## Who it is for
- Small warehouses and producers that wrap loads of changing size, wherever these happen to stand.
- Sold through packaging dealers, who deliver it, train the users and service it on site with hand tools.

## What it is
- A self-propelled pallet stretch wrapper: it drives round a pallet standing on the floor and winds film on it.
- It finds its own way round, with no rails, floor markings or set-up for each load.
- Volume: 300 a year.

## Targets
- Loads from 800 x 800 mm, up to 2,000 mm high. The film's lower edge comes within 100 mm of the floor.
- Film reels 500 mm wide on 76 mm cores, up to 250 mm across and 20 kg, changed without tools.
- Film pull adjustable from 20 to 110 N.
- Travel at 60 m/min or more.
- No mains cable while working. 40 loads between charges (1,200 x 800 mm, 20 laps each), and a full charge within 12 hours from a wall socket.
- With its steering straight, no more than 2,000 x 1,300 mm in plan and 2,800 mm high.
- No more than 450 kg without film, for a van's tail lift.

## Safety and handling
- It stands on a slope of 8 degrees with a full reel raised.
- If it meets a person or a stray pallet at working speed, it comes to rest within the give of whatever touches first.
- Film gear coming down on a foot must stop.
- One person can walk it between loads, and move it when it has no power.
- EN 415-6 applies.

## Where it works
- Indoors, dry, on smooth concrete with door thresholds.

## Who makes it
- A packaging machine builder with sheet metal, machining, welding, coating and assembly. Suppliers offer castings, forgings, extrusions, plastics and rubber moulding, springs, electronics and drives.

The designer's answer:

## What the laps ask for
I allow 350 kg for the machine and 20 kg for a reel. At the start of a lap the drive must overcome 120 N of film pull, about 73 N of rolling drag (2% of the weight) and 148 N to gain speed at 0.4 m/s². That makes 341 N, and 193 N once it runs. The worst case for balance is the same film pull with the reel at the top.

## Drive behind, steer ahead
One driven and steered front wheel would be compact. But I want only about a quarter of the weight in front, some 900 N, so that the steering stays light. Film pull at the top can halve that. The remaining 430 N or so grips with 260 N at a friction of 0.6, which is less than the start needs.

So two 290 mm rear wheels drive through a bought transaxle with a differential, and two free 125 mm wheels steer. The 400 W motor gives 20 N m at each wheel, or 2 x 20 / 0.145 = 276 N. For starts the controller allows 25 N m, or 345 N. That margin is thin: with a film pull above about 124 N it gains speed more slowly.

## Following the load by touch
Powered steering with distance sensors would keep off the goods, but it needs a motor, an angle sensor and a safe answer to a lost signal. A spring needs none of these. It turns the front wheels toward the load, and a horizontal air-tyred wheel on an arm pushes them straight again.

Straight ahead the spring pulls about 620 N on a 68 mm arm, which is 42 N m. The feeler wheel stands 400 mm ahead of the kingpin, so it presses on the load with 105 N. The spring's lever is set 20 degrees round from straight ahead; without that the spring would go slack before full right lock.

The feeler stands 660 mm out to the side, to keep the machine's flank off the corners of the smallest load. A sensor sees a cam when the steering passes 24 degrees to the right. Four such corners make a lap, so the wheels need no encoder.

The kingpin turns in two 30206 taper bearings. If one front wheel takes 1,000 N, 160 mm off the axis, the bearings see at most 160 N m / 0.059 m = 2.7 kN sideways from it, besides the 1,000 N along the axis. Straight ahead the steering spring adds up to 620 x 177 / 59 = 1.9 kN on the upper one. They are rated at 43 kN.

## Keeping the nose down
With the carriage at the top, the middle of the film is 2,030 mm up. A rearward pull of 120 N takes 120 x 2,030 / 522 = 467 N off the front wheels. Two iron castings of about 22 kg each lie on the nose and put about 470 N there. Without them the front wheels would lift. A start with the reel at the top takes off still more, which has to be worked out from the height of the centre of mass. The two batteries also lie low and ahead of the rear axle.

## Raising the film
A strap winch is simple, but a strap can go slack if the carriage catches on a load, and the carriage then drops. I use a closed loop of 08B-1 chain, which drives it both ways.

A worm gearmotor gives 25 N m on a sprocket of 34.6 mm pitch radius, about 720 N. Carriage, trolley and full reel weigh an estimated 56 kg, or 549 N. The travel is 1,707 mm at 83 mm/s. Eight acetal rollers guide the trolley in two channels inside a mast folded from 2.5 mm steel.

## Holding the film back
Powered pre-stretch would add a motor and gears to the raised weight. The brief asks only for an adjustable pull, so the film turns a rubber-covered roller against a friction brake. At its tightest the knob's spring and the weight of the brake shoe press with about 189 N: 189 x 0.45 x 52.5 / 38 = 118 N of film pull. At its loosest they press with about 10 N, which gives 6 N.

The friction works on a stainless disc, with a phenolic ring between it and the roller. The reel sits between two cones. A collar with a thumb screw holds the upper one. The lower one rests on a slide ring of phenolic laminate with PTFE, whose drag is meant to keep the reel from running on. Under a full 20 kg reel and both cones this adds 215 x 0.2 x 26 / 125 = 9 N of film pull. A brake lining there, with a friction of 0.45, would add 20 N and leave nothing for the brake at the lowest pull. The weaker drag has its price: it slows the rim of a full reel at only 1.1 N m / 0.17 kg m² x 0.125 m = 0.8 m/s². If the drive's brake closes at full speed, the rim runs about 0.76 m while the machine stops in 0.32 m, and some 0.4 m of film hangs loose.

## What it touches first
A faceted steel bumper turns with the front wheels and slides back 60 mm on two rods. Their bushes stand about 195 mm apart, so that a push on one corner does not jam it. Two sensors watch the bar that joins the rods. Under the carriage a floating plate gives 12 mm and has two sensors of its own. All four act on a safety relay, which opens two contactors in series and lets both brakes close.

## Plate, castings and skins at 300 a year
Most of the structure is laser-cut S235 plate and sheet, bent where needed, welded and powder-coated. A change then needs no new tool. Holes that must line up across a weldment, such as the bush seats, are drilled or reamed after welding.

The feeler's arched arm and the reel cones are sand-cast in A356, and the ballast in grey iron. All need draft, and machining only where they mate.

The body cover is rotomoulded in 5 mm HDPE. Lid and console are vacuum-formed in 3 mm ABS, so they taper upward and have rounded edges. The tiller head is injection-moulded in PA6-GF30: its thin ribs hug the tube, and it carries three buttons. Transaxle, lift drive, wheels, bearings, batteries, motor controllers and sensors are bought.

## Power and moving cables
Two 12 V, 110 Ah gel batteries give 24 V. While wrapping, traction takes at most 26 A, the lift about 6 A, and the brakes and controls about 2 A. A lap of the 1,200 x 800 mm load is about 9 m, or 8 s, so 20 laps use 34 A x 160 s = 1.5 Ah.

The tiller's cable rises through the 10 mm bore of the kingpin. The carriage's cables hang in a loop inside the mast, and a trough keeps them off the chain.

## Building it and getting at it
The chassis takes its kingpin housing, ballast and transaxle first. The steering unit, still without the tiller's shroud, then rises into the housing from below. The mast is assembled on its own and set down on two pilots. It is shimmed and bolted between two cheeks. Carriage, electrics and cover follow.

The lid lifts off without screws. Through the hatch under it one reaches the batteries, fuses, isolator and the knob that frees the drive's brake. The console and the tiller's shroud come off before the cover.

## Check against the brief
The model that follows still lacks the changes I ask for below under stopping and the lift. No machine may be delivered before both are in.
- **Load height:** met. Film reaches from 73 to 2,280 mm, against 100 and 2,000 mm asked.
- **Smallest load:** to be tested. I estimate 35 mm between flank and corner at the tightest point.
- **Reel:** met. A 250 mm reel clears the brake roller by 42 mm, and the brake's disc by 15 mm as it is lifted off. No tool is needed.
- **Film pull:** met at 20 N by calculation, not shown at 110 N. The brake gives 6 to 118 N, and the drag of a full reel adds 9 N, so the lowest pull is then about 15 N. But 110 N needs a friction of 0.42 where I reckon with 0.45, and the disc takes up to 118 N x 1.12 m/s = 130 W. The friction has to be measured hot; if it is lower, the brake needs a stiffer spring. At a hard stop from full speed a full reel runs on by about 0.4 m; whether it also does so while wrapping has to be tried.
- **Speed:** met. 74 rpm x 3.14 x 0.29 m = 67 m/min, against 60.
- **Loads per charge:** to be tested. With 70% of the capacity usable I expect about 50.
- **Charging:** to be tested. 110 Ah at 13 A takes 8.5 hours, plus the slower finish.
- **Size:** to be checked again with the longer bumper. Now it is within the limits, at about 1,790 x 1,145 mm, and 2,487 mm high at the beacon.
- **Mass:** 350 kg estimated, to be weighed.
- **Slope:** to be tested. The brake holds 717 N against 505 N at 8 degrees, and I expect it to tip at about 12.
- **Stopping within the give:** missed at full speed. The brake needs about 0.32 m and the bumper gives 60 mm, which suits some 29 m/min at most. I kept the bumper short so that it turns close to the body. The feeler wheel runs about 200 mm ahead of the bumper and has no switch, so what it meets first does not stop the machine. Bumper and feeler arm must each give more than the whole stopping distance, with the brake's delay, and the arm needs a switch. A stronger brake would shorten that give, which has to be worked out against the rear wheels' grip and the 2,000 mm length.
- **Carriage on a foot:** missed if a sprocket or the gearbox fails, as nothing then stops the carriage. With the lift whole, to be tested.
- **Walking and pushing by hand:** tiller and brake release are provided; the effort is to be tested.
- **Door thresholds:** to be tested. The bumper clears the floor by 25 mm and the rubber skirts by 18 mm; the push that the 125 mm front wheels need to climb has to be worked out.
- **Hand-tool service:** to be tried on the first machine.
- **EN 415-6:** to be assessed.

Other points stay open. The lift has no fall catch and relies on a chain that bears over 30 times its load. A failed sprocket or gearbox would still drop 56 kg, so the trolley needs a catch that locks it to the mast, drop-tested with a full reel; it adds to the raised weight. What sets the catch off, and whether the 2.5 mm mast bears the jolt, have to be worked out. The mast is open at the back, so its twist must be measured. The feeler's 105 N could shift a very light load: buyers have yet to say how light theirs are, and the steering spring may have to be weaker.

design.py (build123d, millimetres) builds the pieces and their assembly, and ends with product, the parts list, where each made piece names the folder of its shop programs. Its other words: bodies: what moves as one, the first standing still; joins: how the copies of a body hold; joints: a tree, each at 0 in the pose drawn; stops: copies that meet at the end of a range; couples: gears, screws, belts and cables; rolls: how it runs on the floor; springs: their two ends; cables: drawn only; order: each copy with the way it comes from, and how far; show: about six seconds of the product at work; along: threaded on before the wire is fixed; carries: the load of its use; yearly: how many are made in a year; spec: the ratings, loads, sizes and flows of such a product; drives: what moves each axis; tools: tool points with their payload. Part 1 of 5:

FILE: design.py
"""Self-propelled pallet stretch wrapper. The origin is on the floor under the rear axle; it travels toward -y, and +x is its left."""
import functools
import math

from build123d import *


# ---------------------------------------------------------------- covers
COVER_WALL, COVER_Z, COVER_TOP, COVER_EDGE, COVER_VALLEY = 5, 200, 620, 6, 5
INNER_EDGE = 3  # radius inside the edges
# rows: height, half width, front, rear, radius of the rear corners, fullness of the nose (2 is an ellipse)
COVER_ROWS = [(180, 347, -698, 198, 40, 2.25), (255, 341, -694, 196, 39, 2.3), (330, 331, -688, 194, 37, 2.4), (405, 317, -679, 192, 34, 2.5),
              (480, 299, -666, 190, 30, 2.65), (555, 274, -649, 188, 26, 2.8), (630, 236, -626, 186, 22, 2.9)]
FLANK_ROWS = [(330, 297, -722, 200, 30, 2.6), (390, 286, -712, 200, 30, 2.65), (450, 271, -700, 200, 30, 2.7),
              (510, 253, -686, 200, 30, 2.75), (570, 231, -669, 200, 30, 2.8), (630, 205, -649, 200, 30, 2.85), (690, 175, -626, 200, 30, 2.9)]
WAIST_Y = -380  # the sides begin to curve here
LEDGE = Plane((320, -400, 388), z_dir=(0.35, 0.02, 1))  # floor of the side recess
RECESS_END = Plane((325, -226, 380), z_dir=(0.55, -1, 0.68))
NOSE_PANEL_DEPTH, NOSE_PANEL_EDGE = 6, Plane((84, -696, 200), z_dir=(-1, -1, 0.26))
LID_SEAM = Plane((0, 0, 598), x_dir=(1, 0, 0), z_dir=(0, -0.06, 1))
DECK_STEP = Plane((0, -106, 605), z_dir=(0, -1, 0.1))
LID_WALL, LID_CROWN, LID_EDGE, LID_DRAFT = 3, 1500, 18, (0.35, 0.1)  # radius of the crown, seen from the front; draft of the front and sides, and of the rear
LID_PLAN = (223, -632, -112, 24, 4.6)  # half width, front, rear, corner radius, fullness
# rows: y, height of the crown over the seam, width and depth of the crease along its middle
LID_ROWS = [(-650, 14, 70, 2), (-560, 25, 80, 5), (-470, 31, 92, 7), (-380, 34, 106, 8), (-290, 36, 124, 9), (-200, 38, 146, 8), (-110, 39, 170, 6), (-20, 39, 200, 4)]
CREASE_R = (90, 120)  # its floor and its shoulders
RIM_PLAN, RIM_H, RIM_DRAFT = (214, -624, -121, 26, 3.0), 9, (0.45, 0.45)  # the lid drops over this rim
HATCH = (390, (-590, -138), (110, 15))  # width, front and rear, their corner radii: the batteries lift straight out
ACCESS = (290, 100, 38, 20)  # under the console
REAR_NOTCH, NOTCH_R = (-104, 60, 322), 15  # for the lift motor's flange and the mast's cables
ARCH_R = 156
CONSOLE_WALL, CONSOLE_X, CONSOLE_Y, CONSOLE_H, CONSOLE_EDGE, CONSOLE_LEAN = 3, 234, (-97, 184), 82, 7, 0.1
HUMP_TOP, HUMP_X, HUMP_FOOT, HUMP_BREAK, HUMP_REAR = 192, (72, 166), 22, (226, 78), Plane((0, 181, 52), z_dir=(0, -1, -0.38))
TRAY, TRAY_AT, TRAY_DEPTH, TRAY_LEAN = (206, 216), (-102, 40), 50, 9
PANEL_FACE = Plane(((HUMP_BREAK[0] + HUMP_X[1]) / 2, 0, (HUMP_BREAK[1] + HUMP_TOP) / 2), x_dir=(0, 1, 0), z_dir=(HUMP_TOP - HUMP_BREAK[1], 0, HUMP_BREAK[0] - HUMP_X[1]))
PANEL_T, OVERLAY_T = 3, 0.5
PANEL_PLAN = [(-76, -54), (156, -54), (118, 54), (-66, 54)]
OVERLAY_PLAN = [(-66, -41), (142, -41), (112, 41), (-59, 41)]
PANEL_WINDOW, WINDOW_R = [(-62, -38), (136, -38), (108, 38), (-60, 38)], 6
PANEL_SCREWS = [(-64, -47), (142, -47), (108, 47), (-38, 47)]
MAIN_SWITCH_AT, STOP_AT, RESET_AT, BUTTON_HOLE, SMALL_BUTTON_HOLE = (-42, 8), (111, -16), (96, 17), 22.3, 16.2  # IEC 60947-5-1 panel holes
KEYPAD, KEYPAD_AT, KEYPAD_GAP, BOARD_T = (104, 70), (32, 0), 12, 1.6  # the board behind the panel
KEYPAD_HOLES = [(x, y) for x in (-47, 47) for y in (-30, 30)]
KEYS_Y, KEY_CAP, KEY_RISE = -20, 10, 5
KEYS = [(14 * k - 35, KEYS_Y) for k in range(6)]
KEY_WINDOW, KEY_MAT, KEY_MAT_T = (84, 13), (92, 20), 1  # a silicone mat carries the keys, and seals their window from behind
DISPLAY_AT, DISPLAY_BEZEL, DISPLAY_PINS = (0, 15), (71.3, 24.3), (-13, 15.5)
INLET_FACE = Plane((112, CONSOLE_Y[0] + 145 * CONSOLE_LEAN, 145), x_dir=(1, 0, 0), z_dir=(0, -1, CONSOLE_LEAN))
INLET_THREAD, INLET_HOLE, CONSOLE_FOOT = 40, 40.6, -15
COVER_SCREWS = [(x, y) for x in (-175, 175) for y in (-42, 124)]
CONSOLE_SCREWS = [(-100, -42), (-100, 124)]
CONSOLE_GAP = CONSOLE_H - TRAY_DEPTH - CONSOLE_WALL

# ---------------------------------------------------------------- chassis
DECK_T, FRAME_T, FRAME_Z = 12, 8, 70
DECK_Z = COVER_Z - DECK_T
DECK_PLAN = (345, -696, 197, 40, 2.26)
DECK_WINDOWS = [(104, 110, 0, 0), (320, 70, 0, 18), (190, 62, 0, 150), (84, 62, -186, 150), (84, 62, 186, 150)]  # width, length, x, y: for the differential, and to let the warm air of the electrics circulate
WHEEL_D, WHEEL_W, WHEEL_RIM, WHEEL_HUB, SHAFT_D, AXLE_D = 290, 70, 222, 50, 20, 25
AXLE_Z = WHEEL_D / 2
RAIL_X, RAIL_Y, CROSS_Y = 240, (-185, 190), (-185, 90)
UNIT_BOLTS, UNIT_FLANGE, UNIT_H = 99, 14, 35.8  # UCFL205
WHEEL_X = RAIL_X + FRAME_T + UNIT_H + 1.5  # the half shaft's shoulder: the hub is clamped to it, clear of the bearing
HALF_SHAFT, SHAFT_END, KEY_X, WHEEL_KEY = 333, 354, 308, 32
AXLE_BOLTS = [(x, y) for x in (-190, 190) for y in (-32, 32)]
MOTOR_AT = (-112, -17)  # the traction motor's axis, from the axle
RELEASE_X, RELEASE_ARM, RELEASE_ROD, RELEASE_TURN = -226, 58, 300, 20  # the brake's hand release, reached under the lid
MOTOR_TAIL, RELEASE_SWITCH, RELEASE_SWITCH_AT = -190, (16, 14, 28), (17, 50, 14)  # the brake's microswitch: behind and above the motor's axis, and beyond its tail
SKIRT_T, SKIRT_X, SKIRT_Z, SKIRT_FRONT = 4, 343, 18, {1: -412, -1: -360}  # left and right
SKIRT_POSTS, SKIRT_SCREW_Z, POST = {1: (-363, -187), -1: (-345, -187)}, (83, 170), (16, 8, 120)  # at full lock the bumper stays 25 off the posts
CHEEK_T, CHEEK_REAR, CHEEK_Z, SHIM_T, SHIM = 8, 280, (48, 500), 2, (64, 420)
SEAT_T, SEAT_REAR, PILOTS, PILOT_D = 8, 330, [(-85, 262), (85, 262)], 12  # the mast stands on the seat while it is bolted
NOSE_PLAN, NOSE_T, NOSE_WEIGHTS, NOSE_REAR, NOSE_NOTCH, NOSE_BOLTS = (328, -676, 0, 40, 2.28), 39, 2, -474, 75, [(-170, -560), (170, -560)]
NOSE_DRAFT, NOSE_EDGE, NOSE_SPOT, NOSE_CORNER = 1.5, 4, (28, 3), (-255, -515)  # the washers' spot faces; the corner that is cut away for the spring's post
NOSE_EYES, EYE_THREAD = [(-120, -580), (120, -580)], (10, 8.5, 20)  # for two eye bolts to lift it: thread, core and depth
BULKHEAD_T, BULKHEAD_W, BULKHEAD_Y, BULKHEAD_FOOT, BULKHEAD_FLANGE = 3, 400, (-83, 102), 40, 56
BULKHEAD_BOLTS, BULKHEAD_WINDOW = [(x, -22) for x in (-150, 0, 150)], (260, 445)  # the rear one is lightened: diameter, height
BATTERY, BATTERY_LEDGE, BATTERY_POSTS, BATTERY_STOP, BATTERY_PLAY = (173, 330, 220), (5, 19), (55, 135), (60, 10, 20), (2, 3)  # BCI group 31; play at each side and each end
BATTERY_AT = ((BATTERY_STOP[1] + BATTERY[0]) / 2 + BATTERY_PLAY[0], NOSE_REAR + BATTERY_PLAY[1] + BATTERY[1] / 2)
CLAMP, CLAMP_ROD, BOOT = (320, 40, 5), 250, (34, 26)
# electrical units on the front bulkhead: place (x, z); width, height, depth; terminals. The fuses and the isolator face the batteries, within reach of the hatch
DRIVES = {"Traction drive": ((-100, 525), (140, 100, 42), ("brake", "M+", "M-", "signal", "B+", "B-")), "Lift drive": ((-115, 410), (110, 70, 30), ("motor", "brake", "signal", "B-", "B+")),
          "Contactor-1": ((110, 400), (50, 62, 58), ("out", "coil", "in")), "Contactor-2": ((10, 400), (50, 62, 58), ("out", "coil", "in")),
          "Safety relay": ((120, 300), (90, 100, 80), ("charger", "coil 2", "coil 1", "trip", "board", "stop")), "Charger": ((-70, 290), (200, 110, 62), ("mains", "minus", "interlock", "plus")),
          "Mains plug": ((-70, 592), (50, 22, 20), ("out", "in")), "Stop plug": ((100, 592), (50, 22, 20), ("in", "out"))}
FUSES = {"Main fuse": ((130, 540), (70, 28, 30), ("in", "out")), "Isolator": ((20, 545), (60, 70, 30), ("in", "out")),
         "Lift fuse": ((-75, 550), (34, 22, 26), ("in", "out")), "Charge fuse": ((-145, 550), (34, 22, 26), ("in", "out"))}
UNITS = {**DRIVES, **FUSES}
UNIT_EAR, EAR_T, EARTH_STUD = 8, 3, (0, 590)
CONTROL_BOARD, CONTROL_AT, CONTROL_GAP = (160, 100), (100, 525), 9
CONTROL_HOLES = [(x, y) for x in (-74, 74) for y in (-44, 44)]
SOCKETS = {"supply": (-58, 42), "traction": (-42, 42), "lift": (-25, 42), "relay": (-5, 42), "turntable": (18, 42), "corner": (37, 42), "beacon": (50, 42),
           "switch": (-60, -42), "keypad": (-35, -42), "low": (0, -42), "count": (16, -42), "high": (32, -42), "photocell": (48, -42)}
KEYPAD_SOCKET, SOCKET_H = (22, -8), 7
PLUS_WAY, MINUS_WAY, LOOM_WAY, MOTOR_WAY, LOOM_D = (55, 453), (-15, 453), (-82, 299), (-120, -48), 30  # cable holes: two in the front bulkhead, rear bulkhead, deck

# ---------------------------------------------------------------- steering: sizes from the kingpin's axis, straight ahead
KINGPIN_Y, STEER, STEER_RIGHT, STEER_LEFT = -522, 30, 50, 45
TABLE_TOP, TABLE_T, TABLE_R = 166, 10, 308.9  # its thickness
TABLE_Z = TABLE_TOP - TABLE_T
GUARD_R, GUARD_T, GUARD_Z, GUARD_ARC = 309, 2, 50, 182
GUARD_ANGLES, GUARD_SCREW_Z, GUARD_POST, SCREW_BLOCK = (2, 8, 38, 70, 110, 142, 172, 178), (146, 62), (20, 10, 103), (20, 10, 20)  # posts, blocks and rear screws
HOUSING_D, HOUSING_FLANGE, HOUSING_Z, HOUSING_PCD, HOUSING_ANGLES = 80, 135, (176, 288), 114, (35, 145, 215, 325)
CUP_Z, TAPER_T, TAPER_D, KINGPIN_D, SEAL_D = (203, 262), 17.25, 62, 30, 40  # two 30206 bearings
LEVER_Z, LEVER_T, LEVER_R, LEVER_TURN, LEVER_SEAT, LEVER_FLATS = 292, 12, 90, 20, 26, 22
SPRING_Z, SPRING_POST, HOOK_D = 380, (-280, -490), 16
STEER_SPRING = dict(wire=7, outer=60, active_coils=22, free_length=268)  # 42 N m straight ahead, 105 N on the load
DOG_R, DOG_AT, DOG, STOP_POST, STOP_SLEEVE = 180, 90, (50, 20, 19), (20, 27), (50, 18)  # the dog stands behind the kingpin; thick sleeves catch the turntable when the spring throws it
CAM_R, CAM_W, CAM_T, CORNER_AT, CORNER_STEER, CORNER_SET = 230, 30, 10, 21, 24, 5  # the corner sensor switches from 24 degrees to the right, and is set 5 either way
FRONT_WHEEL_D, FRONT_HUB, FRONT_SHOULDER, AXLE_PLATE_X, AXLE_PLATE_T, FRONT_AXLE_D = 125, 60, 130, 90, 10, 30
BUMPER_T, BUMPER_Z, BUMPER_TRAVEL, LIP_W = 2, (25, 168), 60, (40, 70)  # the lip, at the sides and in front, covers the travel
BUMPER_LINE = [(317, -10), (317, -208), (165, -326)]
TABLE_FRONT = BUMPER_LINE[-1][1] + BUMPER_T / 2 + BUMPER_TRAVEL
TABLE_CORNERS = [(TABLE_R, -148), (160, TABLE_FRONT)]  # under the lip
BUMPER_SLOT, BUMPER_SLOT_AT, BUMPER_SCREWS = (16, 34), (251, 132), [(-158, 48), (-158, 130)]
GUIDE_X, GUIDE_Z, GUIDE_D, GUIDE_FLOAT, TIE_BAR = 230, 89, 16, 11, (24, 6)  # the rods find their places in wide holes before their bolts are tightened
BUSH_D, BUSH_L, BUSH_FLANGE = 18, 12, (24, 1)  # ISO 3547 flanged bush
RIB_T, RIB_Y, RIB_EDGE, RIB_TABS, RIB_TAB, RIB_WINDOW, BUMPER_SENSOR_X = 10, (-110, 95), 22, (-150, 150), (40, TABLE_T), (110, 46), 50  # RIB_Y: their outer faces
BRACKET_T, BRACKET_H, BRACKET_LINE = 5, 98, [(313.5, -140), (313.5, -194), (266.5, -230.5), (208, -230.5)]
GUIDE_Y = (BRACKET_LINE[-1][1] + BRACKET_T / 2, RIB_Y[1] + BUSH_FLANGE[1])
GUIDE_L = GUIDE_Y[1] - GUIDE_Y[0]
BUMPER_SPRING = dict(wire=2, outer=22, active_coils=20, free_length=155)
TILLER_Y, TILLER_Z, TILLER_FOLD, TILLER_TUBE, TILLER_WALL, TUBE_Z = -287, 235, 60, 30, 3, (300, 912)
FOOT_Z, LUG_T, LUG_R, HINGE_D, STOP_PIN, STOP_R = (-42, 360), 8, 24, 16, 12, 28
PAD_T, OUTRIGGER_T = 6, 12  # tiller and feeler stand on plates that reach out over the bumper's lip, each on a pad
OUTRIGGER_TOP = TABLE_TOP + PAD_T + OUTRIGGER_T
TONGUE_PLAN, TONGUE_PAD, TONGUE_PAD_Y = [(60, -140), (60, -195), (32, -305)], (134, 58), -162
LUG_X, LUG_FRONT = TILLER_TUBE / 2 + 0.5, 13  # under the hinge their front clears the folded shroud
ANCHOR, ANCHOR_D, EYE_Z, EYE_T = (33, 24), 10, 242, 5  # the tiller's spring
TILLER_SPRING = dict(wire=5, outer=30, active_coils=32, free_length=223)  # it little more than balances the tiller, which so rises gently to its stop
SHROUD_T, SHROUD_W, SHROUD_H, SHROUD_FRONT, SHROUD_LEAN, SHROUD_SCREWS = 1.5, 90, 520, -30, 2, [(7, 180), (TILLER_TUBE, 450)]  # it stands 10 behind the bumper's face
SHROUD_SIDE = [(64, 0), (72, 190), (107, 405), (70, 520)]  # depth behind its front, height; the foot clears the cover at full lock, with the stop's sleeve squeezed
BAR_D, BAR_WALL, BAR_Z, BAR_L, GRIP_D, GRIP_L = 22, 2, 880, 390, 34, 120
HEAD, HEAD_Z, HEAD_WALL, HEAD_DRAFT, HEAD_SCREW_Z, HEAD_BUTTON_X = (90, 68, 100), 830, 3, 1, 896, 28
HEAD_RIB, HEAD_RIB_X, HEAD_RIB_R, HEAD_SHUT = 2.4, 6, 1.5, 4  # four ribs hug the tube; the windows for the handlebar lean by this angle
GROMMET_D, TILLER_CABLE_Z, TABLE_CABLE = 14, 846, (85, -178)  # cable holes
JUNCTION, JUNCTION_Y, JUNCTION_SCREWS = (70, 36, 24), -62, (-27, 27)
FEELER_AT, FEELER_Z, FEELER_LOW, FEELER_HUB, FEELER_COLLAR, FEELER_TOP = (-660, -400), 80, 60, 75, 5, 255  # so far out, the flank clears the corners of a load of 800 x 800
FEELER_FLATS = (12, 14)  # across the spanner flats, and their length
ARM_X, ARM_Y, ARM_TUBE, ARM_WALL, ARM_SLEEVE_D = -200, (-450, -275), (80, 60), 3, 16
ARM_SEAT = OUTRIGGER_TOP + ARM_TUBE[1]
# rows of the cast arm: x, and the heights of its underside and of its top
ARM_ROWS = [(-710, 149, 178), (-630, 151, 183), (-550, 161, 195), (-470, 175, 212), (-390, 195, 234), (-310, 218, 257), (-230, 236, 273), (-150, 238, 273)]
ARM_ROOT, ARM_W, ARM_CROWN, ARM_EDGE, ARM_DRAFT = -185, (60, 102), 5, (17, 6), 2  # its end on the tube; width at the wheel and there; crown of its top; radii of its upper and lower edges
ARM_NOSE, ARM_SPOT = (153, 177), 38  # the machined faces at the spindle, and the diameter of the upper one
ARM_FOOT_BOLTS = [(-160, -168), (-198, -130)]
ARM_STUDS, ARM_STUD_L, ARM_THREAD = [(-208, FEELER_AT[1] + y) for y in (-25, 25)], 100, 16

# ---------------------------------------------------------------- mast and lift
MAST_W, MAST_Y, MAST_Z, MAST_T, MAST_R = 240, (202, 374), (62, 2322), 2.5, 8
MAST_IN = MAST_W / 2 - MAST_T
MAST_FOOT_T, CAP_T, REAR_T, SLOT_W, NECK_T = 8, 8, 1.5, 36, 10
MAST_MIDDLE = (MAST_Z[0] + MAST_FOOT_T + MAST_Z[1]) / 2
MAST_BOLTS, BACKING = [(235, z) for z in (110, 290, 470)], (30, 12, 400)
CHANNEL_T, CHANNEL_LINE = 3, [(85, 318.5), (116, 318.5), (116, 372.5), (57, 372.5)]
REAR_SCREW_X, REAR_SCREW_Z, REAR_SLOT = 68, [MAST_MIDDLE + 435 * (k - 2.5) for k in range(6)], 6  # slots take up the scatter over the mast's length
CAP_SCREWS, CAP_BLOCK = [(x, y) for x in (10 - MAST_IN, MAST_IN - 10) for y in (232, 288)], (20, 90)
BEACON_Y, BUFFER_X, BUFFER, BUFFER_STUD = 290, 50, (30, 20), 8
CHAIN_PITCH, CHAIN_LINKS, TEETH, CHAIN_Y, SPROCKET_Z = 12.7, 328, 17, 245, 265  # 08B-1
PITCH_R = CHAIN_PITCH / 2 / math.sin(math.pi / TEETH)
CHAIN_C = (CHAIN_LINKS - TEETH) / 2 * CHAIN_PITCH
IDLER_Z = SPROCKET_Z + CHAIN_C
TENSIONER_T, TENSIONER_Y, TENSIONER_TOP, TENSION_X = 8, 270, 2304, 20
GEARBOX_BOLTS, GEARBOX_SPIGOT, MAST_WAY = [(x, z) for x in (-38, 38) for z in (-38, 38)], 50, (-82, 295)
SENSOR_L, SENSOR_PLATE_Y, SENSOR_PLATE_T, SENSOR_X, SENSOR_Z = 55, 300, 6, -60, (105, 2287)
CLIP_Z, CLIP_STAND = (550, 850, 1200, 1500, 1850, 2150), 11
TROUGH_T, TROUGH_R, TROUGH_Z, TROUGH_X, TROUGH_FLANGES, TROUGH_SCREWS = 1.5, 3, (400, 2250), -50, (22, 20), [(-38, z) for z in (440, 1325, 2210)]  # it keeps the carriage's cable loop off the chain
LOOP_HANGS, CABLE_ARM, CABLE_ARM_AT, P_CLIP_AT = (238, 1560), (4, 54, 24), (-82.5, 408), (12.5, 6.3)  # the loop's fixed end (y, z); its arm on the trolley (x, z); a clip's cables from its screw
LIFT, LIFT_LOW = 645, 45  # the underside of the shelf: where it stands, and at its lowest
TROLLEY_Z, TROLLEY_BAR, TROLLEY_T, TRACK_Y = (45, 550), (174, 20, 25), 10, 345.5
LIFT_HIGH = MAST_Z[1] - BUFFER[1] - TROLLEY_Z[1]
TROLLEY_Y = TRACK_Y + TROLLEY_BAR[1] / 2
BAR_ZS = (TROLLEY_Z[0] + TROLLEY_BAR[2] / 2, TROLLEY_Z[1] - TROLLEY_BAR[2] / 2)
ROLLER_D, ROLLER_W, ROLLER_BORE, SIDE_ROLLERS = 50, 15.8, 10.15, [(x, z) for x in (-89, 89) for z in (125, 470)]
NECK_Z, MOUNT, CHAIN_ANCHOR_Z, CHAIN_ANCHOR_T, TROLLEY_WAY, BAR_THREAD = (200, 400), (84, 10, 300), 380, 12, 475, 16
CHAIN_LUG_T, CHAIN_LUG_BACK, CHAIN_LUG_HOLE, CHAIN_PIN = 6, 27, 4.5, 4.45
CHAIN_LUG_DROP = (LIFT + CHAIN_ANCHOR_Z - SPROCKET_Z) % CHAIN_PITCH + CHAIN_PITCH  # its upper pin, under the anchor
CARRIAGE_BOLTS = [(x, z) for x in (-26, 26) for z in (175, 425)]

# ---------------------------------------------------------------- film carriage: heights from the underside of the shelf
BACK_X, BACK_Y, BACK_T, BACK_FLANGE, BACK_H, SHELF_T, TOP_ARM_T = (-200, 112), 393, 3, 34, 580, 10, 12
REEL_AT, REEL_D, REEL_W, CORE_D, SPINDLE_D, SPINDLE_TOP = (70, 610), 210, 500, 76, 20, 612
SPINDLE_TIP = (18, 541, 544)  # thinner above the upper bearing, where the thumb screw bites; the taper's ends
CONE_D, CONE_SEAT, CONE_H, COLLAR = 150, 16, 85, (36, 26)
LINING, LINING_T = (44, 60), 3  # its drag is meant to keep the reel from running on
REEL_Z = SHELF_T + LINING_T - 1 + CONE_SEAT
FILM_ROLLERS, FILM_TUBE, FILM_WALL, FILM_SHAFT, FILM_Z, PLUG = [(-80, 470), (-155, 505)], 60, 4, 15, (18, 536), (4, 24)
SPINDLE_GROUND, SHAFT_GROUND = SPINDLE_D - 0.07, FILM_SHAFT - 0.04  # the bearings slide on by hand
ROLLER_FLOAT, SHAFT_TOP, TOMMY_HOLE = 1.5, BACK_H + TOP_ARM_T + 12, 5  # the shafts are bolted below, and slide in the top arm
SLEEVE_D, SHOE, BRAKE_R, BRAKE_FITTED, BRAKE_STEM, BRAKE_TURNS = 76, (126, 5), 23, 20, 9.5, (-810, 720)
DISC, DISC_BORE, DISC_PCD, INSULATOR, BRAKE_LINING = (130, 6), 24, 42, (30, 60, 2), (85, 125, 5)  # the brake's heat stays in a disc of its own
BRAKE_AT = (FILM_ROLLERS[0][0], FILM_ROLLERS[0][1] - BRAKE_R)
BRAKE_SPRING = dict(wire=2.5, outer=20, active_coils=3, free_length=23.7)  # with the shoe's weight, 6 to 118 N of film pull
DISC_Z = FILM_Z[1] + INSULATOR[2]
BRAKE_SEAT = DISC_Z + DISC[1] + BRAKE_LINING[2] + SHOE[1]
PHOTOCELL_AT, PHOTOCELL_SCREW = (-172, 415), 12
TRIP_T, TRIP_GAP, TRIP_RIM, TRIP_X, TRIP_Y, TRIP_SENSOR_X, TRIP_WAY = 5, 13, 5, 60, 412, 20, (-25, 120)  # a plate floats under the whole carriage, on two rods like the bumper's
TRIP_TRAVEL = TRIP_GAP + SHELF_T + BUSH_FLANGE[1] - BUSH_L
TRIP_BRACKET_TOP = GUIDE_L - TRIP_GAP - BUSH_FLANGE[1]

SENSOR_GAP, SENSOR_NUT = 2, (17, 4)
END_THREAD = {8: 22, 12: 27}  # depth of the threads in the ends of axles and shafts
END_WASHER, SLEEVE_EDGE = (28, 5), 0.3
LOCK_WASHER = {8: (8.1, 14.8, 2), 10: (10.2, 18.1, 2.2)}  # DIN 127 B
CLEAR = {3: 3.4, 4: 4.5, 5: 5.5, 6: 6.6, 8: 9, 10: 11, 12: 13.5, 14: 15.5, 16: 17}  # clearance holes
CLINCH_HOLE = 8.7  # for an M6 clinch nut
CUT_PLAY, WELD_PLAY = 0.5, 0.35  # what a laser-cut hole is wider than the piece that lies in it, or is welded into it
ON_FLOOR = (Align.CENTER, Align.CENTER, Align.MIN)
BIG = 3000


# ================================================================ helpers
def holes(d, spots):
    """Round holes in the open sketch."""
    with Locations(*spots):
        Circle(d / 2, mode=Mode.SUBTRACT)


def bores(d, depth, places):
    """Round holes in the open part, each from its place along that place's -z."""
    with Locations(*places):
        Cylinder(d / 2, depth, align=(Align.CENTER, Align.CENTER, Align.MAX), mode=Mode.SUBTRACT)


def aim(x, y, z, way=(0, 0, 1)):
    """A place whose z axis points that way."""
    return Plane((x, y, z), x_dir=(0, 1, 0) if abs(way[0]) > 0.9 else Vector(1, 0, 0) - Vector(way) * way[0], z_dir=way).location


def side(x):
    """A plate drawn in (y, z) stands here, and is thick toward +x."""
    return Plane.YZ.offset(x).location


def across(y):
    """A plate drawn in (x, z) stands here, and is thick toward -y."""
    return Plane.XZ.offset(-y).location


def folded(line, thick, radius):
    """The section of a sheet that is bent along this centre line, with that inside radius."""
    points = [Vector(p) for p in line]
    ways = [(b - a).normalized() for a, b in zip(points, points[1:])]
    lefts = [Vector(-w.Y, w.X) for w in ways]
    mitres = [lefts[0], *((a + b) / (1 + a.dot(b)) for a, b in zip(lefts, lefts[1:])), lefts[-1]]
    skins = {s: [p + m * (s * thick / 2) for p, m in zip(points, mitres)] for s in (-1, 1)}
    face = Face(Wire.make_polygon(skins[-1] + skins[1][::-1]))
    for k in range(1, len(points) - 1):
        for s in (-1, 1):
            inside = ways[k - 1].cross(ways[k]).Z * s > 0
            face = face.fillet_2d(radius if inside else radius + thick, [face.vertices().sort_by_distance(skins[s][k])[0]])
    return face


def border(faces):
    """The edges round a patch of faces."""
    edges = [edge for face in faces for edge in face.edges()]
    return [edge for edge in edges if edges.count(edge) == 1]


def both_sides(line):
    """A half outline on the left, continued by its mirror image on the right."""
    return [*line, *((-x, y) for x, y in line[::-1])]


def turned(outside, inside=None):
    """A round piece about z from its outside and its bore, both as (diameter, z) rising."""
    inside = inside or [(0, outside[0][1]), (0, outside[-1][1])]
    with BuildPart() as piece:
        with BuildSketch(Plane.XZ):
            Polygon(*[(d / 2, z) for d, z in [*outside, *inside[::-1]]], align=None)
        revolve(axis=Axis.Z)
    return piece.part


def stepped(*steps, lead=0.5):
    """An outside from (diameter, from, to) steps, with a lead-in chamfer at both ends."""
    line = [p for d, a, b in steps for p in ((d, a), (d, b))]
    (d0, z0), (d1, z1) = line[0], line[-1]
    return [(d0 - 2 * lead, z0), (d0, z0 + lead), *line[1:-1], (d1, z1 - lead), (d1 - 2 * lead, z1)]


def ring(bore, outside, height):
    with BuildPart() as piece:
        with BuildSketch():
            Circle(outside / 2)
            Circle(bore / 2, mode=Mode.SUBTRACT)
        extrude(amount=height)
    return piece.part


def sleeve(bore, outside, height):
    """A turned spacer with broken outer edges."""
    return turned(stepped((outside, 0, height), lead=SLEEVE_EDGE), [(bore, 0), (bore, height)])


def coil(spring, fitted):
    return ring(spring["outer"] - 2 * spring["wire"], spring["outer"], fitted)


def hooked(spring, fitted):
    """An extension spring: its coils as a tube, and a hook at each end, whose wire crosses the axis at z = 0 and z = fitted."""
    r = (spring["outer"] - spring["wire"]) / 2
    with BuildPart() as body:
        add(Pos(0, 0, 2 * r) * coil(spring, fitted - 4 * r))
        for end in (Location(), Pos(0, 0, fitted) * Rot(180, 0, 0)):
            path = Wire([Edge.make_three_point_arc((r, 0, r), (0, 0, 0), (-r, 0, r)), Edge.make_line((-r, 0, r), (-r, 0, 2 * r + 1))])
            add(end * Solid.sweep(Face(Wire.make_circle(0.49 * spring["wire"], Plane((r, 0, r)))), path))
        Box(BIG, BIG, fitted, align=ON_FLOOR, mode=Mode.INTERSECT)
    return body.part


# ================================================================ covers
NOSE_TURNS = [math.pi * k / 16 for k in range(17)]


def nose(z, half, front, rear, corner, fullness):
    """Points along the full round nose of one row, from left to right, each with its outward direction."""
    found = []
    for t in NOSE_TURNS:
        u, v = (c * (abs(math.cos(t)) ** fullness + abs(math.sin(t)) ** fullness) ** (-1 / fullness) for c in (math.cos(t), math.sin(t)))
        outward = Vector(math.copysign(abs(u) ** (fullness - 1), u) / half, abs(v) ** (fullness - 1) / (front - WAIST_Y)).normalized()
        found.append((Vector(half * u, WAIST_Y + (front - WAIST_Y) * v, z), outward))
    return found


def outline(row, inset=0.0, leans=(0,) * len(NOSE_TURNS)):
    """A level section of the body: straight sides, the nose, two small rear corners. inset is measured square to the leaning wall."""
    points = [point - outward * inset * math.hypot(1, lean) for (point, outward), lean in zip(nose(*row), leans)]
    z, half, rear, corner = row[0], points[0].X, row[3] - inset, row[4] - inset
    edges = [Edge.make_spline(points, [Vector(0, s * (WAIST_Y - row[2] - inset), 0) for s in (-1, 1)], parameters=NOSE_TURNS, scale=False)]
    for s in (-1, 1):
        edges.append(Edge.make_line((s * half, WAIST_Y, z), (s * half, rear - corner, z)))
        edges.append(Edge.make_tangent_arc((s * half, rear - corner, z), (0, 1, 0), (s * (half - corner), rear, z)))
    return Wire([*edges, Edge.make_line((corner - half, rear, z), (half - corner, rear, z))])


def hull(rows, inset=0.0):
    """The smooth solid through the rows, or the one that lies inset under its skin."""
    sections = []
    for k, row in enumerate(rows):
        below, above = (nose(*rows[min(max(k + step, 0), len(rows) - 1)]) for step in (-1, 1))
        sections.append(outline(row, inset, [(b - a).dot(outward) / (b - a).Z for (a, outward), (b, _) in zip(below, above)]))
    return Solid.make_loft(sections)


def beyond(plane, shift=0.0):
    """All that lies on the outer side of a plane, which is first moved inward by shift."""
    return Solid.make_box(BIG, BIG, BIG / 2, Plane(plane.offset(-shift).location * Pos(-BIG / 2, -BIG / 2)))


def tapered(plan, drafts, *heights):
    """The rows of the lid or of its rim at these heights over the seam."""
    (half, front, rear, corner, fullness), (draft, rear_draft) = plan, drafts
    return [(z, half - z * draft, front + z * draft, rear - z * rear_draft, corner, fullness) for z in heights]


def ridges(body):
    """The sharp outer edges of the cover's body, between its skirt line and its uncut top."""
    found, faces = [], [(face, set(face.edges())) for face in body.faces()]
    for edge in body.edges().filter_by(lambda e: COVER_Z < (e @ 0.5).Z < COVER_ROWS[-1][0] - 1):
        normals = [face.normal_at(edge @ 0.5) for face, edges in faces if edge in edges]
        if normals[0].get_angle(normals[-1]) > 30 and not body.solid().is_inside(edge @ 0.5 + (normals[0] - normals[-1]) / 2):
            found.append(edge)
    return found


def creases(cutter, planes, inset):
    """The edges of a cutter that run where its planes meet each other or the hull."""
    count = lambda edge: sum(all(abs(plane.to_local_coords(edge @ t).Z + inset) < 0.01 for t in (0, 0.5, 1)) for plane in planes)
    return [edge for edge in cutter.edges() if count(edge) > (edge.geom_type == GeomType.LINE)]


@functools.cache
def cover_body(inset=0.0):
    """The body cover as a solid: hull, side recesses, sunk nose panel, console deck, and the lid's seat with its rim."""
    edge_r, valley, wedge = INNER_EDGE if inset else COVER_EDGE, COVER_VALLEY + inset, beyond(NOSE_PANEL_EDGE, inset)
    recess = (beyond(LEDGE, inset) & beyond(RECESS_END, inset) & Solid.make_box(300, 800, 400, Plane((110, -780, 335)))) - hull(FLANK_ROWS, inset)
    recess = recess.fillet(valley, creases(recess, (LEDGE, RECESS_END), inset))
    panel = (wedge & wedge.mirror(Plane.YZ) & Solid.make_box(400, 200, 520, Plane((-200, -780, 185)))) - hull(COVER_ROWS, inset + NOSE_PANEL_DEPTH)
    panel = panel.fillet(valley, [edge for edge in panel.edges() if edge.geom_type != GeomType.LINE and abs((edge @ 1 - edge @ 0).Z) > 400])
    seat = beyond(LID_SEAM, inset) & beyond(DECK_STEP, inset)
    seat = seat.fillet(valley, creases(seat, (LID_SEAM, DECK_STEP), inset))
    rim = hull(tapered(RIM_PLAN, RIM_DRAFT, -inset, RIM_H - inset), inset)
    seat -= LID_SEAM.location * rim.fillet(edge_r, rim.faces().sort_by(Axis.Z)[-1].edges())
    seat = seat.fillet(valley, next(wire for face in seat.faces() for wire in face.inner_wires()).edges())
    with BuildPart() as body:
        add(hull(COVER_ROWS, inset))
        add([recess, recess.mirror(Plane.YZ), panel], mode=Mode.SUBTRACT)
        fillet(ridges(body.part), edge_r)
        split(bisect_by=Plane.XY.offset(COVER_TOP - inset), keep=Keep.BOTTOM)
        add(seat, mode=Mode.SUBTRACT)
        fillet(ridges(body.part), edge_r)
    return body.part


def hatch():
    width, (front, rear), radii = HATCH
    with BuildSketch() as plan:
        with Locations((0, (front + rear) / 2)):
            Rectangle(width, rear - front)
        for end, radius in zip((0, -1), radii):
            fillet(plan.vertices().group_by(Axis.Y)[end], radius)
    return plan.sketch


def make_cover():
    with BuildPart() as cover:
        add(cover_body())
        split(bisect_by=Plane.XY.offset(COVER_Z))
        add(cover_body(COVER_WALL), mode=Mode.SUBTRACT)
        with BuildSketch(Plane.XY.offset(COVER_TOP)):
            add(hatch())
            width, length, middle, radius = ACCESS
            with Locations((0, middle)):
                RectangleRounded(width, length, radius)
            with Locations(*COVER_SCREWS, *CONSOLE_SCREWS):
                Circle(CLEAR[6] / 2)
        extrude(amount=-60, mode=Mode.SUBTRACT)
        with BuildSketch(Plane.YZ):  # wheel arches
            with Locations((0, AXLE_Z)):
                Circle(ARCH_R)
        extrude(amount=400, both=True, mode=Mode.SUBTRACT)
        with BuildSketch(Plane.XZ.offset(-MAST_Y[0])):
            with Locations((sum(REAR_NOTCH[:2]) / 2, COVER_Z)):
                RectangleRounded(REAR_NOTCH[1] - REAR_NOTCH[0], 2 * (REAR_NOTCH[2] - COVER_Z), NOTCH_R)
        extrude(amount=30, mode=Mode.SUBTRACT)
    return cover.part


def lid_section(y, height, width, depth):
    """The lid cut across: an arc, with a shallow V sunk in its middle."""
    half, floor = LID_PLAN[0] + 20, -30
    crown = lambda x: (x, height - LID_CROWN + math.sqrt(LID_CROWN ** 2 - x ** 2))
    with BuildSketch(Plane.XZ.offset(-y)) as section:
        with BuildLine():
            Polyline(crown(-width / 2), (0, height - depth), crown(width / 2))
            for s in (-1, 1):
                RadiusArc(crown(s * width / 2), crown(s * half), s * LID_CROWN)
            Polyline(crown(half), (half, floor), (-half, floor), crown(-half))
        make_face()
        for x, radius in zip((0, width / 2), CREASE_R):
            fillet(section.vertices().filter_by(lambda v: abs(abs(v.X) - x) < 0.01), radius)
    return section.sketch


@functools.cache
def lid_body(inset=0.0):
    """The lid as a solid, standing on the seam."""
    with BuildPart() as body:
        loft([lid_section(y, height - inset, width, depth) for y, height, width, depth in LID_ROWS])
        add(hull(tapered(LID_PLAN, LID_DRAFT, -10, 50), inset), mode=Mode.INTERSECT)
        fillet(border(body.faces().filter_by(lambda face: face.normal_at().Z > 0.9)), LID_EDGE - inset)
    return body.part


def make_lid():
    with BuildPart() as lid:
        add(lid_body())
        split(bisect_by=Plane.XY)
        add(lid_body(LID_WALL), mode=Mode.SUBTRACT)
    return lid.part


def console_body():
    """The console as a solid: a drafted plinth, with a tray sunk on the right and the panel's hump on the left."""
    (front, rear), low = CONSOLE_Y, CONSOLE_FOOT
    with BuildPart() as body:
        with BuildSketch(Plane.XZ.offset(-rear - 10)):
            Polygon((low * CONSOLE_LEAN - CONSOLE_X, low), (CONSOLE_X - low * CONSOLE_LEAN, low), HUMP_BREAK, (HUMP_X[1], HUMP_TOP), (HUMP_X[0], HUMP_TOP),
                    (HUMP_FOOT, CONSOLE_H), (CONSOLE_H * CONSOLE_LEAN - CONSOLE_X, CONSOLE_H), align=None)
        extrude(amount=rear - front + 20)
        split(bisect_by=Plane((0, front, 0), z_dir=(0, 1, -CONSOLE_LEAN)))
        split(bisect_by=Plane((0, rear, 0), z_dir=(0, -1, -CONSOLE_LEAN / 2)))
        split(bisect_by=HUMP_REAR)
        with Locations(aim(*TRAY_AT, CONSOLE_H - TRAY_DEPTH / 2) * Rot(-90, 0, 0)):
            Wedge(TRAY[0], TRAY_DEPTH, TRAY[1], TRAY_LEAN, TRAY_LEAN, TRAY[0] - TRAY_LEAN, TRAY[1] - TRAY_LEAN, mode=Mode.SUBTRACT)
        fillet([e for e in body.edges() if e.bounding_box().max.Z > 0], CONSOLE_EDGE)
    return body.part


def make_console():
    with BuildPart() as console:
        add(console_body())
        offset(amount=-CONSOLE_WALL, openings=console.faces().sort_by(Axis.Z)[0])
        split(bisect_by=Plane.XY)
        with BuildSketch(PANEL_FACE):
            window = Polygon(*PANEL_WINDOW, align=None)
            fillet(window.vertices(), WINDOW_R)
            with Locations(*PANEL_SCREWS):
                Circle(CLEAR[4] / 2)
        extrude(amount=5, both=True, mode=Mode.SUBTRACT)
        bores(INLET_HOLE, 10, [INLET_FACE.offset(2).location])
        bores(CLEAR[6], CONSOLE_H, [Pos(x, y, CONSOLE_H) for x, y in CONSOLE_SCREWS])
    return console.part


def panel_face(plan, radius, play):
    """The outline of panel or overlay, with the openings for display and switches."""
    with BuildSketch() as face:
        Polygon(*plan, align=None)
        fillet(face.vertices(), radius)
        holes(BUTTON_HOLE + play, [MAIN_SWITCH_AT, STOP_AT])
        holes(SMALL_BUTTON_HOLE + play, [RESET_AT])
        with Locations(KEYPAD_AT):
            with Locations(DISPLAY_AT):
                RectangleRounded(DISPLAY_BEZEL[0] + 1.2, DISPLAY_BEZEL[1] + 1.2, 1, mode=Mode.SUBTRACT)
    return face.sketch


def make_panel():
    with BuildPart() as panel:
        with BuildSketch():
            add(panel_face(PANEL_PLAN, 6, 0))
            holes(CLEAR[4], PANEL_SCREWS)
            with Locations(KEYPAD_AT):
                holes(4.2, KEYPAD_HOLES)
                with Locations((0, KEYS_Y)):
                    RectangleRounded(*KEY_WINDOW, 2, mode=Mode.SUBTRACT)
        extrude(amount=PANEL_T)
    return panel.part


def make_overlay():
    with BuildPart() as overlay:
        with BuildSketch():
            add(panel_face(OVERLAY_PLAN, 4, 0.2))
            with Locations(KEYPAD_AT):
                with Locations(*KEYS):
                    RectangleRounded(KEY_CAP + 1, KEY_CAP + 1, 2, mode=Mode.SUBTRACT)
        extrude(amount=OVERLAY_T, dir=(0, 0, 1))
    return overlay.part


def make_key_mat():
    with BuildPart() as mat:
        with BuildSketch():
            with Locations((0, KEYS_Y)):
                RectangleRounded(*KEY_MAT, 5)
        extrude(amount=KEY_MAT_T)
        with BuildSketch(Plane.XY.offset(KEY_MAT_T)):
            with Locations(*KEYS):
                RectangleRounded(KEY_CAP, KEY_CAP, 2)
        extrude(amount=KEY_RISE, taper=2)
        fillet(mat.edges().group_by(Axis.Z)[-1], 0.8)
    return mat.part


def circuit_board(size, spots):
    with BuildPart() as board:
        with BuildSketch():
            Rectangle(*size)
            holes(3.2, spots)
        extrude(amount=BOARD_T)
    return board.part


def make_keypad_board():
    return circuit_board(KEYPAD, KEYPAD_HOLES)


def make_control_board():
    return circuit_board(CONTROL_BOARD, CONTROL_HOLES)


def make_console_spacer():
    return sleeve(CLEAR[6], 16, CONSOLE_GAP)


# ================================================================ chassis
def steered(angle):
    """The turntable's place when it is turned so far to the right."""
    return Pos(0, KINGPIN_Y) * Rot(0, 0, -angle)


def on_deck(angle, x, y):
    return tuple((steered(angle) * Pos(x, y)).position)[:2]


STOP_GAP = (DOG[1] + STOP_SLEEVE[0]) / 2
STEERING_STOPS = [on_deck(STEER_RIGHT - DOG_AT, DOG_R, -STOP_GAP), on_deck(-STEER_LEFT - DOG_AT, DOG_R, STOP_GAP)]
CORNER_SENSOR = on_deck(-CORNER_AT, CAM_R, 0)
HOUSING_BOLTS = [on_deck(angle, HOUSING_PCD / 2, 0) for angle in HOUSING_ANGLES]
DECK_BULKHEAD_BOLTS = [(x, y + dy) for y in BULKHEAD_Y for x, dy in BULKHEAD_BOLTS]
BAY = (BATTERY_AT[0] + (BATTERY[0] + BATTERY_STOP[1]) / 2 + BATTERY_PLAY[0], BATTERY_AT[1] + (BATTERY[1] + BATTERY_STOP[1]) / 2 + BATTERY_PLAY[1])
BATTERY_STOPS = [*((s * BATTERY_AT[0], BAY[1], 0) for s in (1, -1)), *((s * BAY[0], BATTERY_AT[1], 90) for s in (1, -1)), *((0, BATTERY_AT[1] + s * BATTERY[1] / 3, 90) for s in (1, -1))]  # x, y, turn
RELEASE_SLOT = (MOTOR_AT[0] - 34, MOTOR_AT[0] + 7)


def make_deck():
    with BuildPart() as deck:
        with BuildSketch():
            add(Face(outline((0, *DECK_PLAN))))
            with Locations((-WHEEL_X - 41, 0), (WHEEL_X + 41, 0)):
                RectangleRounded(100, WHEEL_D + 8, 8, mode=Mode.SUBTRACT)
            for width, length, x, y in DECK_WINDOWS:
                with Locations((x, y)):
                    RectangleRounded(width, length, 10, mode=Mode.SUBTRACT)
            holes(HOUSING_D + CUT_PLAY, [(0, KINGPIN_Y)])
            holes(CLEAR[10], HOUSING_BOLTS + AXLE_BOLTS)
            holes(8, [*DECK_BULKHEAD_BOLTS, (0, BATTERY_AT[1])])
            holes(12, NOSE_BOLTS)
            with Locations((0, KINGPIN_Y)):
                SlotArc(Edge.make_circle(CAM_R, start_angle=CORNER_AT - CORNER_SET, end_angle=CORNER_AT + CORNER_SET), 12 + CUT_PLAY, mode=Mode.SUBTRACT)
            with Locations((RELEASE_X, sum(RELEASE_SLOT) / 2)):
                SlotOverall(RELEASE_SLOT[1] - RELEASE_SLOT[0], 13, rotation=90, mode=Mode.SUBTRACT)
            holes(STOP_POST[0] + WELD_PLAY, [SPRING_POST, *STEERING_STOPS])
            holes(LOOM_D, [MOTOR_WAY])
        extrude(amount=DECK_T, dir=(0, 0, 1))
    return deck.part


@functools.cache
def nose_casting():
    """Two of these keep the steered wheels loaded against the mast's overhang and the film's pull, and stop the batteries in front"""
    half, front, *rest = NOSE_PLAN
    sections = []
    for z in (0, NOSE_T):
        lean = z * math.tan(math.radians(NOSE_DRAFT))
        with BuildSketch(Plane.XY.offset(z)) as plan:
            add(Face(outline((0, half - lean, front + lean, *rest))))
            with Locations((0, NOSE_REAR - lean)):
                Rectangle(BIG, BIG, align=(Align.CENTER, Align.MAX), mode=Mode.INTERSECT)
            with Locations((0, NOSE_REAR)):
                SlotCenterToCenter(2 * (NOSE_REAR - KINGPIN_Y), 2 * (NOSE_NOTCH + lean), rotation=90, mode=Mode.SUBTRACT)
            with Locations((NOSE_CORNER[0] + lean, NOSE_CORNER[1] - lean)):
                RectangleRounded(half, half, 15 + lean, align=(Align.MAX, Align.MIN), mode=Mode.SUBTRACT)
            corners = plan.vertices().group_by(Axis.Y)[-1] + plan.vertices().group_by(Axis.X)[0]
            fillet(corners, 10 - lean)
        sections.append(plan.sketch)
    with BuildPart() as weight:
        loft(sections, ruled=True)
        fillet(weight.faces().sort_by(Axis.Z)[-1].edges(), NOSE_EDGE)
    return weight.part


def make_nose_weight():
    spot, depth = NOSE_SPOT
    with BuildPart() as weight:
        add(nose_casting())
        bores(spot, depth, [Pos(x, y, NOSE_T) for x, y in NOSE_BOLTS])
        bores(CLEAR[12], NOSE_T, [Pos(x, y, NOSE_T) for x, y in NOSE_BOLTS])
        for d, deep in ((EYE_THREAD[0], EYE_THREAD[2]), (EYE_THREAD[1], NOSE_T)):
            bores(d, deep, [Pos(x, y, NOSE_T) for x, y in NOSE_EYES])
    return weight.part


def make_side_rail():
    with BuildPart() as rail:
        with BuildSketch():
            Polygon((RAIL_Y[0], FRAME_Z), (RAIL_Y[1] - 50, FRAME_Z), (RAIL_Y[1], FRAME_Z + 50), (RAIL_Y[1], DECK_Z), (RAIL_Y[0], DECK_Z), align=None)
            with Locations((0, FRAME_Z)):  # the half shaft comes up through this slot
                SlotCenterToCenter(2 * (AXLE_Z - FRAME_Z), AXLE_D + 6, rotation=90, mode=Mode.SUBTRACT)
            holes(CLEAR[14], [(-UNIT_BOLTS / 2, AXLE_Z), (UNIT_BOLTS / 2, AXLE_Z)])
        extrude(amount=FRAME_T)
    return rail.part


def make_cross_plate():
    with BuildPart() as plate:
        with BuildSketch():
            Rectangle(2 * RAIL_X, DECK_Z - FRAME_Z, align=(Align.CENTER, Align.MIN))
            with Locations((0, (DECK_Z - FRAME_Z) / 2)):
                SlotOverall(190, 66, mode=Mode.SUBTRACT)
        extrude(amount=FRAME_T)
    return plate.part


def make_mast_cheek():
    front, (low, high) = CROSS_Y[1] + FRAME_T, CHEEK_Z
    with BuildPart() as cheek:
        with BuildSketch() as plan:
            Polygon((front, FRAME_Z), (MAST_Y[0] - 12, low), (CHEEK_REAR, low), (CHEEK_REAR, high), (MAST_Y[0], high), (MAST_Y[0], DECK_Z), (front, DECK_Z), align=None)
            fillet(plan.vertices().group_by(Axis.Y)[-1], 12)
            holes(CLEAR[10], MAST_BOLTS)
        extrude(amount=CHEEK_T)
    return cheek.part


FORK = MAST_W / 2 + SHIM_T  # the mast drops in with play, which the shims then fill


def make_mast_shim():
    (y, z), (width, height) = MAST_BOLTS[1], SHIM
    with BuildPart() as shim:
        with BuildSketch():
            with Locations((CHEEK_REAR - width / 2, z)):
                RectangleRounded(width, height, 4)
            with Locations(*[(y - width / 2, z) for y, z in MAST_BOLTS]):
                SlotCenterToCenter(width, CLEAR[10], mode=Mode.SUBTRACT)
        extrude(amount=SHIM_T)
    return shim.part


def make_mast_seat():
    with BuildPart() as seat:
        with BuildSketch() as plan:
            with Locations((0, MAST_Y[0])):
                Rectangle(2 * FORK, SEAT_REAR - MAST_Y[0], align=(Align.CENTER, Align.MIN))
            fillet(plan.vertices().group_by(Axis.Y)[-1], 20)
            with Locations((0, (MAST_Y[0] + SEAT_REAR) / 2)):
                RectangleRounded(120, 80, 15, mode=Mode.SUBTRACT)
            holes(PILOT_D + WELD_PLAY, PILOTS)
        extrude(amount=SEAT_T)
    return seat.part


PILOT_LINE = [(PILOT_D - 2, -SEAT_T + 2), (PILOT_D, -SEAT_T + 3), (PILOT_D, MAST_FOOT_T), (PILOT_D / 2, MAST_FOOT_T + 12)]


def make_mast_pilot():
    return turned(PILOT_LINE)


def tapped_bar(size, thread, heights):
    """A length of flat bar along z with tapped holes through its thickness, which lies along y."""
    with BuildPart() as bar:
        Box(*size, align=ON_FLOOR)
        bores(thread, size[1], [aim(0, size[1] / 2, z, (0, 1, 0)) for z in heights])
    return bar.part


def make_end_washer():
    return ring(CLEAR[8], *END_WASHER)


def make_skirt_post():
    return tapped_bar(POST, 6, [z - DECK_Z + POST[2] for z in SKIRT_SCREW_Z])

def skirt(hand):
    """Rubber sheet, so that its front edge gives way where the bumper swings up to it."""
    with BuildPart() as sheet:
        with BuildSketch():
            Polygon((SKIRT_FRONT[hand], SKIRT_Z), (-ARCH_R / 2, SKIRT_Z), (-ARCH_R / 2, DECK_Z), (SKIRT_FRONT[hand], DECK_Z), align=None)
            holes(2 * ARCH_R, [(0, AXLE_Z)])
            holes(CLEAR[6], [(y, z) for y in SKIRT_POSTS[hand] for z in SKIRT_SCREW_Z])
        extrude(amount=SKIRT_T)
    return sheet.part


def make_left_skirt():
    return skirt(1)


def make_right_skirt():
    return skirt(-1)  # shorter, for the bumper's wider swing toward the load


DRIVE_STUDS, FUSE_STUDS = ([(x + s * (width / 2 + UNIT_EAR), z) for (x, z), (width, _, _), _ in units.values() for s in (-1, 1)] for units in (DRIVES, FUSES))
UNIT_STUDS = DRIVE_STUDS + FUSE_STUDS


def bulkhead(y, wall_holes):
    """A Z of sheet: its foot bolts to the deck, and the covers screw to its top flange. wall_holes: (diameter, x, z)."""
    low, high = COVER_Z + BULKHEAD_T / 2, COVER_TOP - COVER_WALL - BULKHEAD_T / 2
    with BuildPart() as wall:
        with BuildSketch(Plane.YZ):
            add(folded([(-BULKHEAD_FOOT, low), (0, low), (0, high), (BULKHEAD_FLANGE, high)], BULKHEAD_T, 3))
        extrude(amount=BULKHEAD_W / 2, both=True)
        bores(CLEAR[8], 10, [Pos(x, dy, low + 5) for x, dy in BULKHEAD_BOLTS])
        bores(CLINCH_HOLE, 10, [Pos(x, at - y, high + 5) for x, at in COVER_SCREWS + CONSOLE_SCREWS if 0 < at - y < BULKHEAD_FLANGE])
        for d, x, z in wall_holes:
            bores(d, 10, [aim(x, 5, z, (0, 1, 0))])
    return wall.part


def make_front_bulkhead():
    studs = [(5, x, z) for x, z in [*UNIT_STUDS, EARTH_STUD]]
    return bulkhead(BULKHEAD_Y[0], [*studs, *[(4.2, CONTROL_AT[0] + x, CONTROL_AT[1] + z) for x, z in CONTROL_HOLES], (LOOM_D, *PLUS_WAY), (LOOM_D, *MINUS_WAY)])


def make_rear_bulkhead():
    return bulkhead(BULKHEAD_Y[1], [(LOOM_D, *LOOM_WAY), (BULKHEAD_WINDOW[0], 0, BULKHEAD_WINDOW[1])])


def make_battery_stop():
    with BuildPart() as stop:
        Box(*BATTERY_STOP, align=ON_FLOOR)
    return stop.part


def make_battery_clamp():
    """One bar across both batteries, drawn down by a rod between them."""
    with BuildPart() as clamp:
        with BuildSketch():
            RectangleRounded(*CLAMP[:2], 8)
            holes(CLEAR[8], [(0, 0)])
        extrude(amount=CLAMP[2])
    return clamp.part


# ================================================================ steering
SPRING_NECK = (HOOK_D, SPRING_Z - 4.5, SPRING_Z + 4.5)  # the steering spring's hooks lie in these grooves
SPRING_HEAD = (HOOK_D + 8, SPRING_NECK[2], SPRING_NECK[2] + 5)
SPRING_POST_LINE = stepped((STOP_POST[0], DECK_Z + 3, COVER_Z), (25, COVER_Z, SPRING_NECK[1]), SPRING_NECK, SPRING_HEAD)
LEVER_PIN_LINE = stepped((HOOK_D, LEVER_Z + 3, LEVER_Z + LEVER_T), (SPRING_HEAD[0], LEVER_Z + LEVER_T, SPRING_NECK[1]), SPRING_NECK, SPRING_HEAD)
HOUSING_LINE = stepped((HOUSING_FLANGE, HOUSING_Z[0], DECK_Z), (HOUSING_D, DECK_Z, HOUSING_Z[1]), lead=1)
CUP_SEAT = TAPER_D - 0.04  # P7, for the cups of two 30206
HOUSING_BORE = [(TAPER_D + 2, HOUSING_Z[0]), (CUP_SEAT, HOUSING_Z[0] + 1), (CUP_SEAT, CUP_Z[0]), (TAPER_D - 7, CUP_Z[0]),
                (TAPER_D - 7, CUP_Z[1]), (CUP_SEAT, CUP_Z[1]), (CUP_SEAT, HOUSING_Z[1] - 1), (TAPER_D + 2, HOUSING_Z[1])]
KINGPIN_THREAD = (LEVER_Z + LEVER_T + 3, LEVER_Z + LEVER_T + 30)
KINGPIN_RELIEF = (16.4, KINGPIN_THREAD[0] - 4, KINGPIN_THREAD[0])
KINGPIN_FOOT = TABLE_Z - 7
KINGPIN_LINE = stepped((SEAL_D, KINGPIN_FOOT, TABLE_TOP), (52, TABLE_TOP, TABLE_TOP + 6), (SEAL_D, TABLE_TOP + 6, CUP_Z[0] - TAPER_T), (KINGPIN_D, CUP_Z[0] - TAPER_T, LEVER_Z - 2),
                       (LEVER_SEAT, LEVER_Z - 2, KINGPIN_THREAD[0] - 4), KINGPIN_RELIEF, (20, *KINGPIN_THREAD), lead=1.5)
KINGPIN_CENTRE = 1
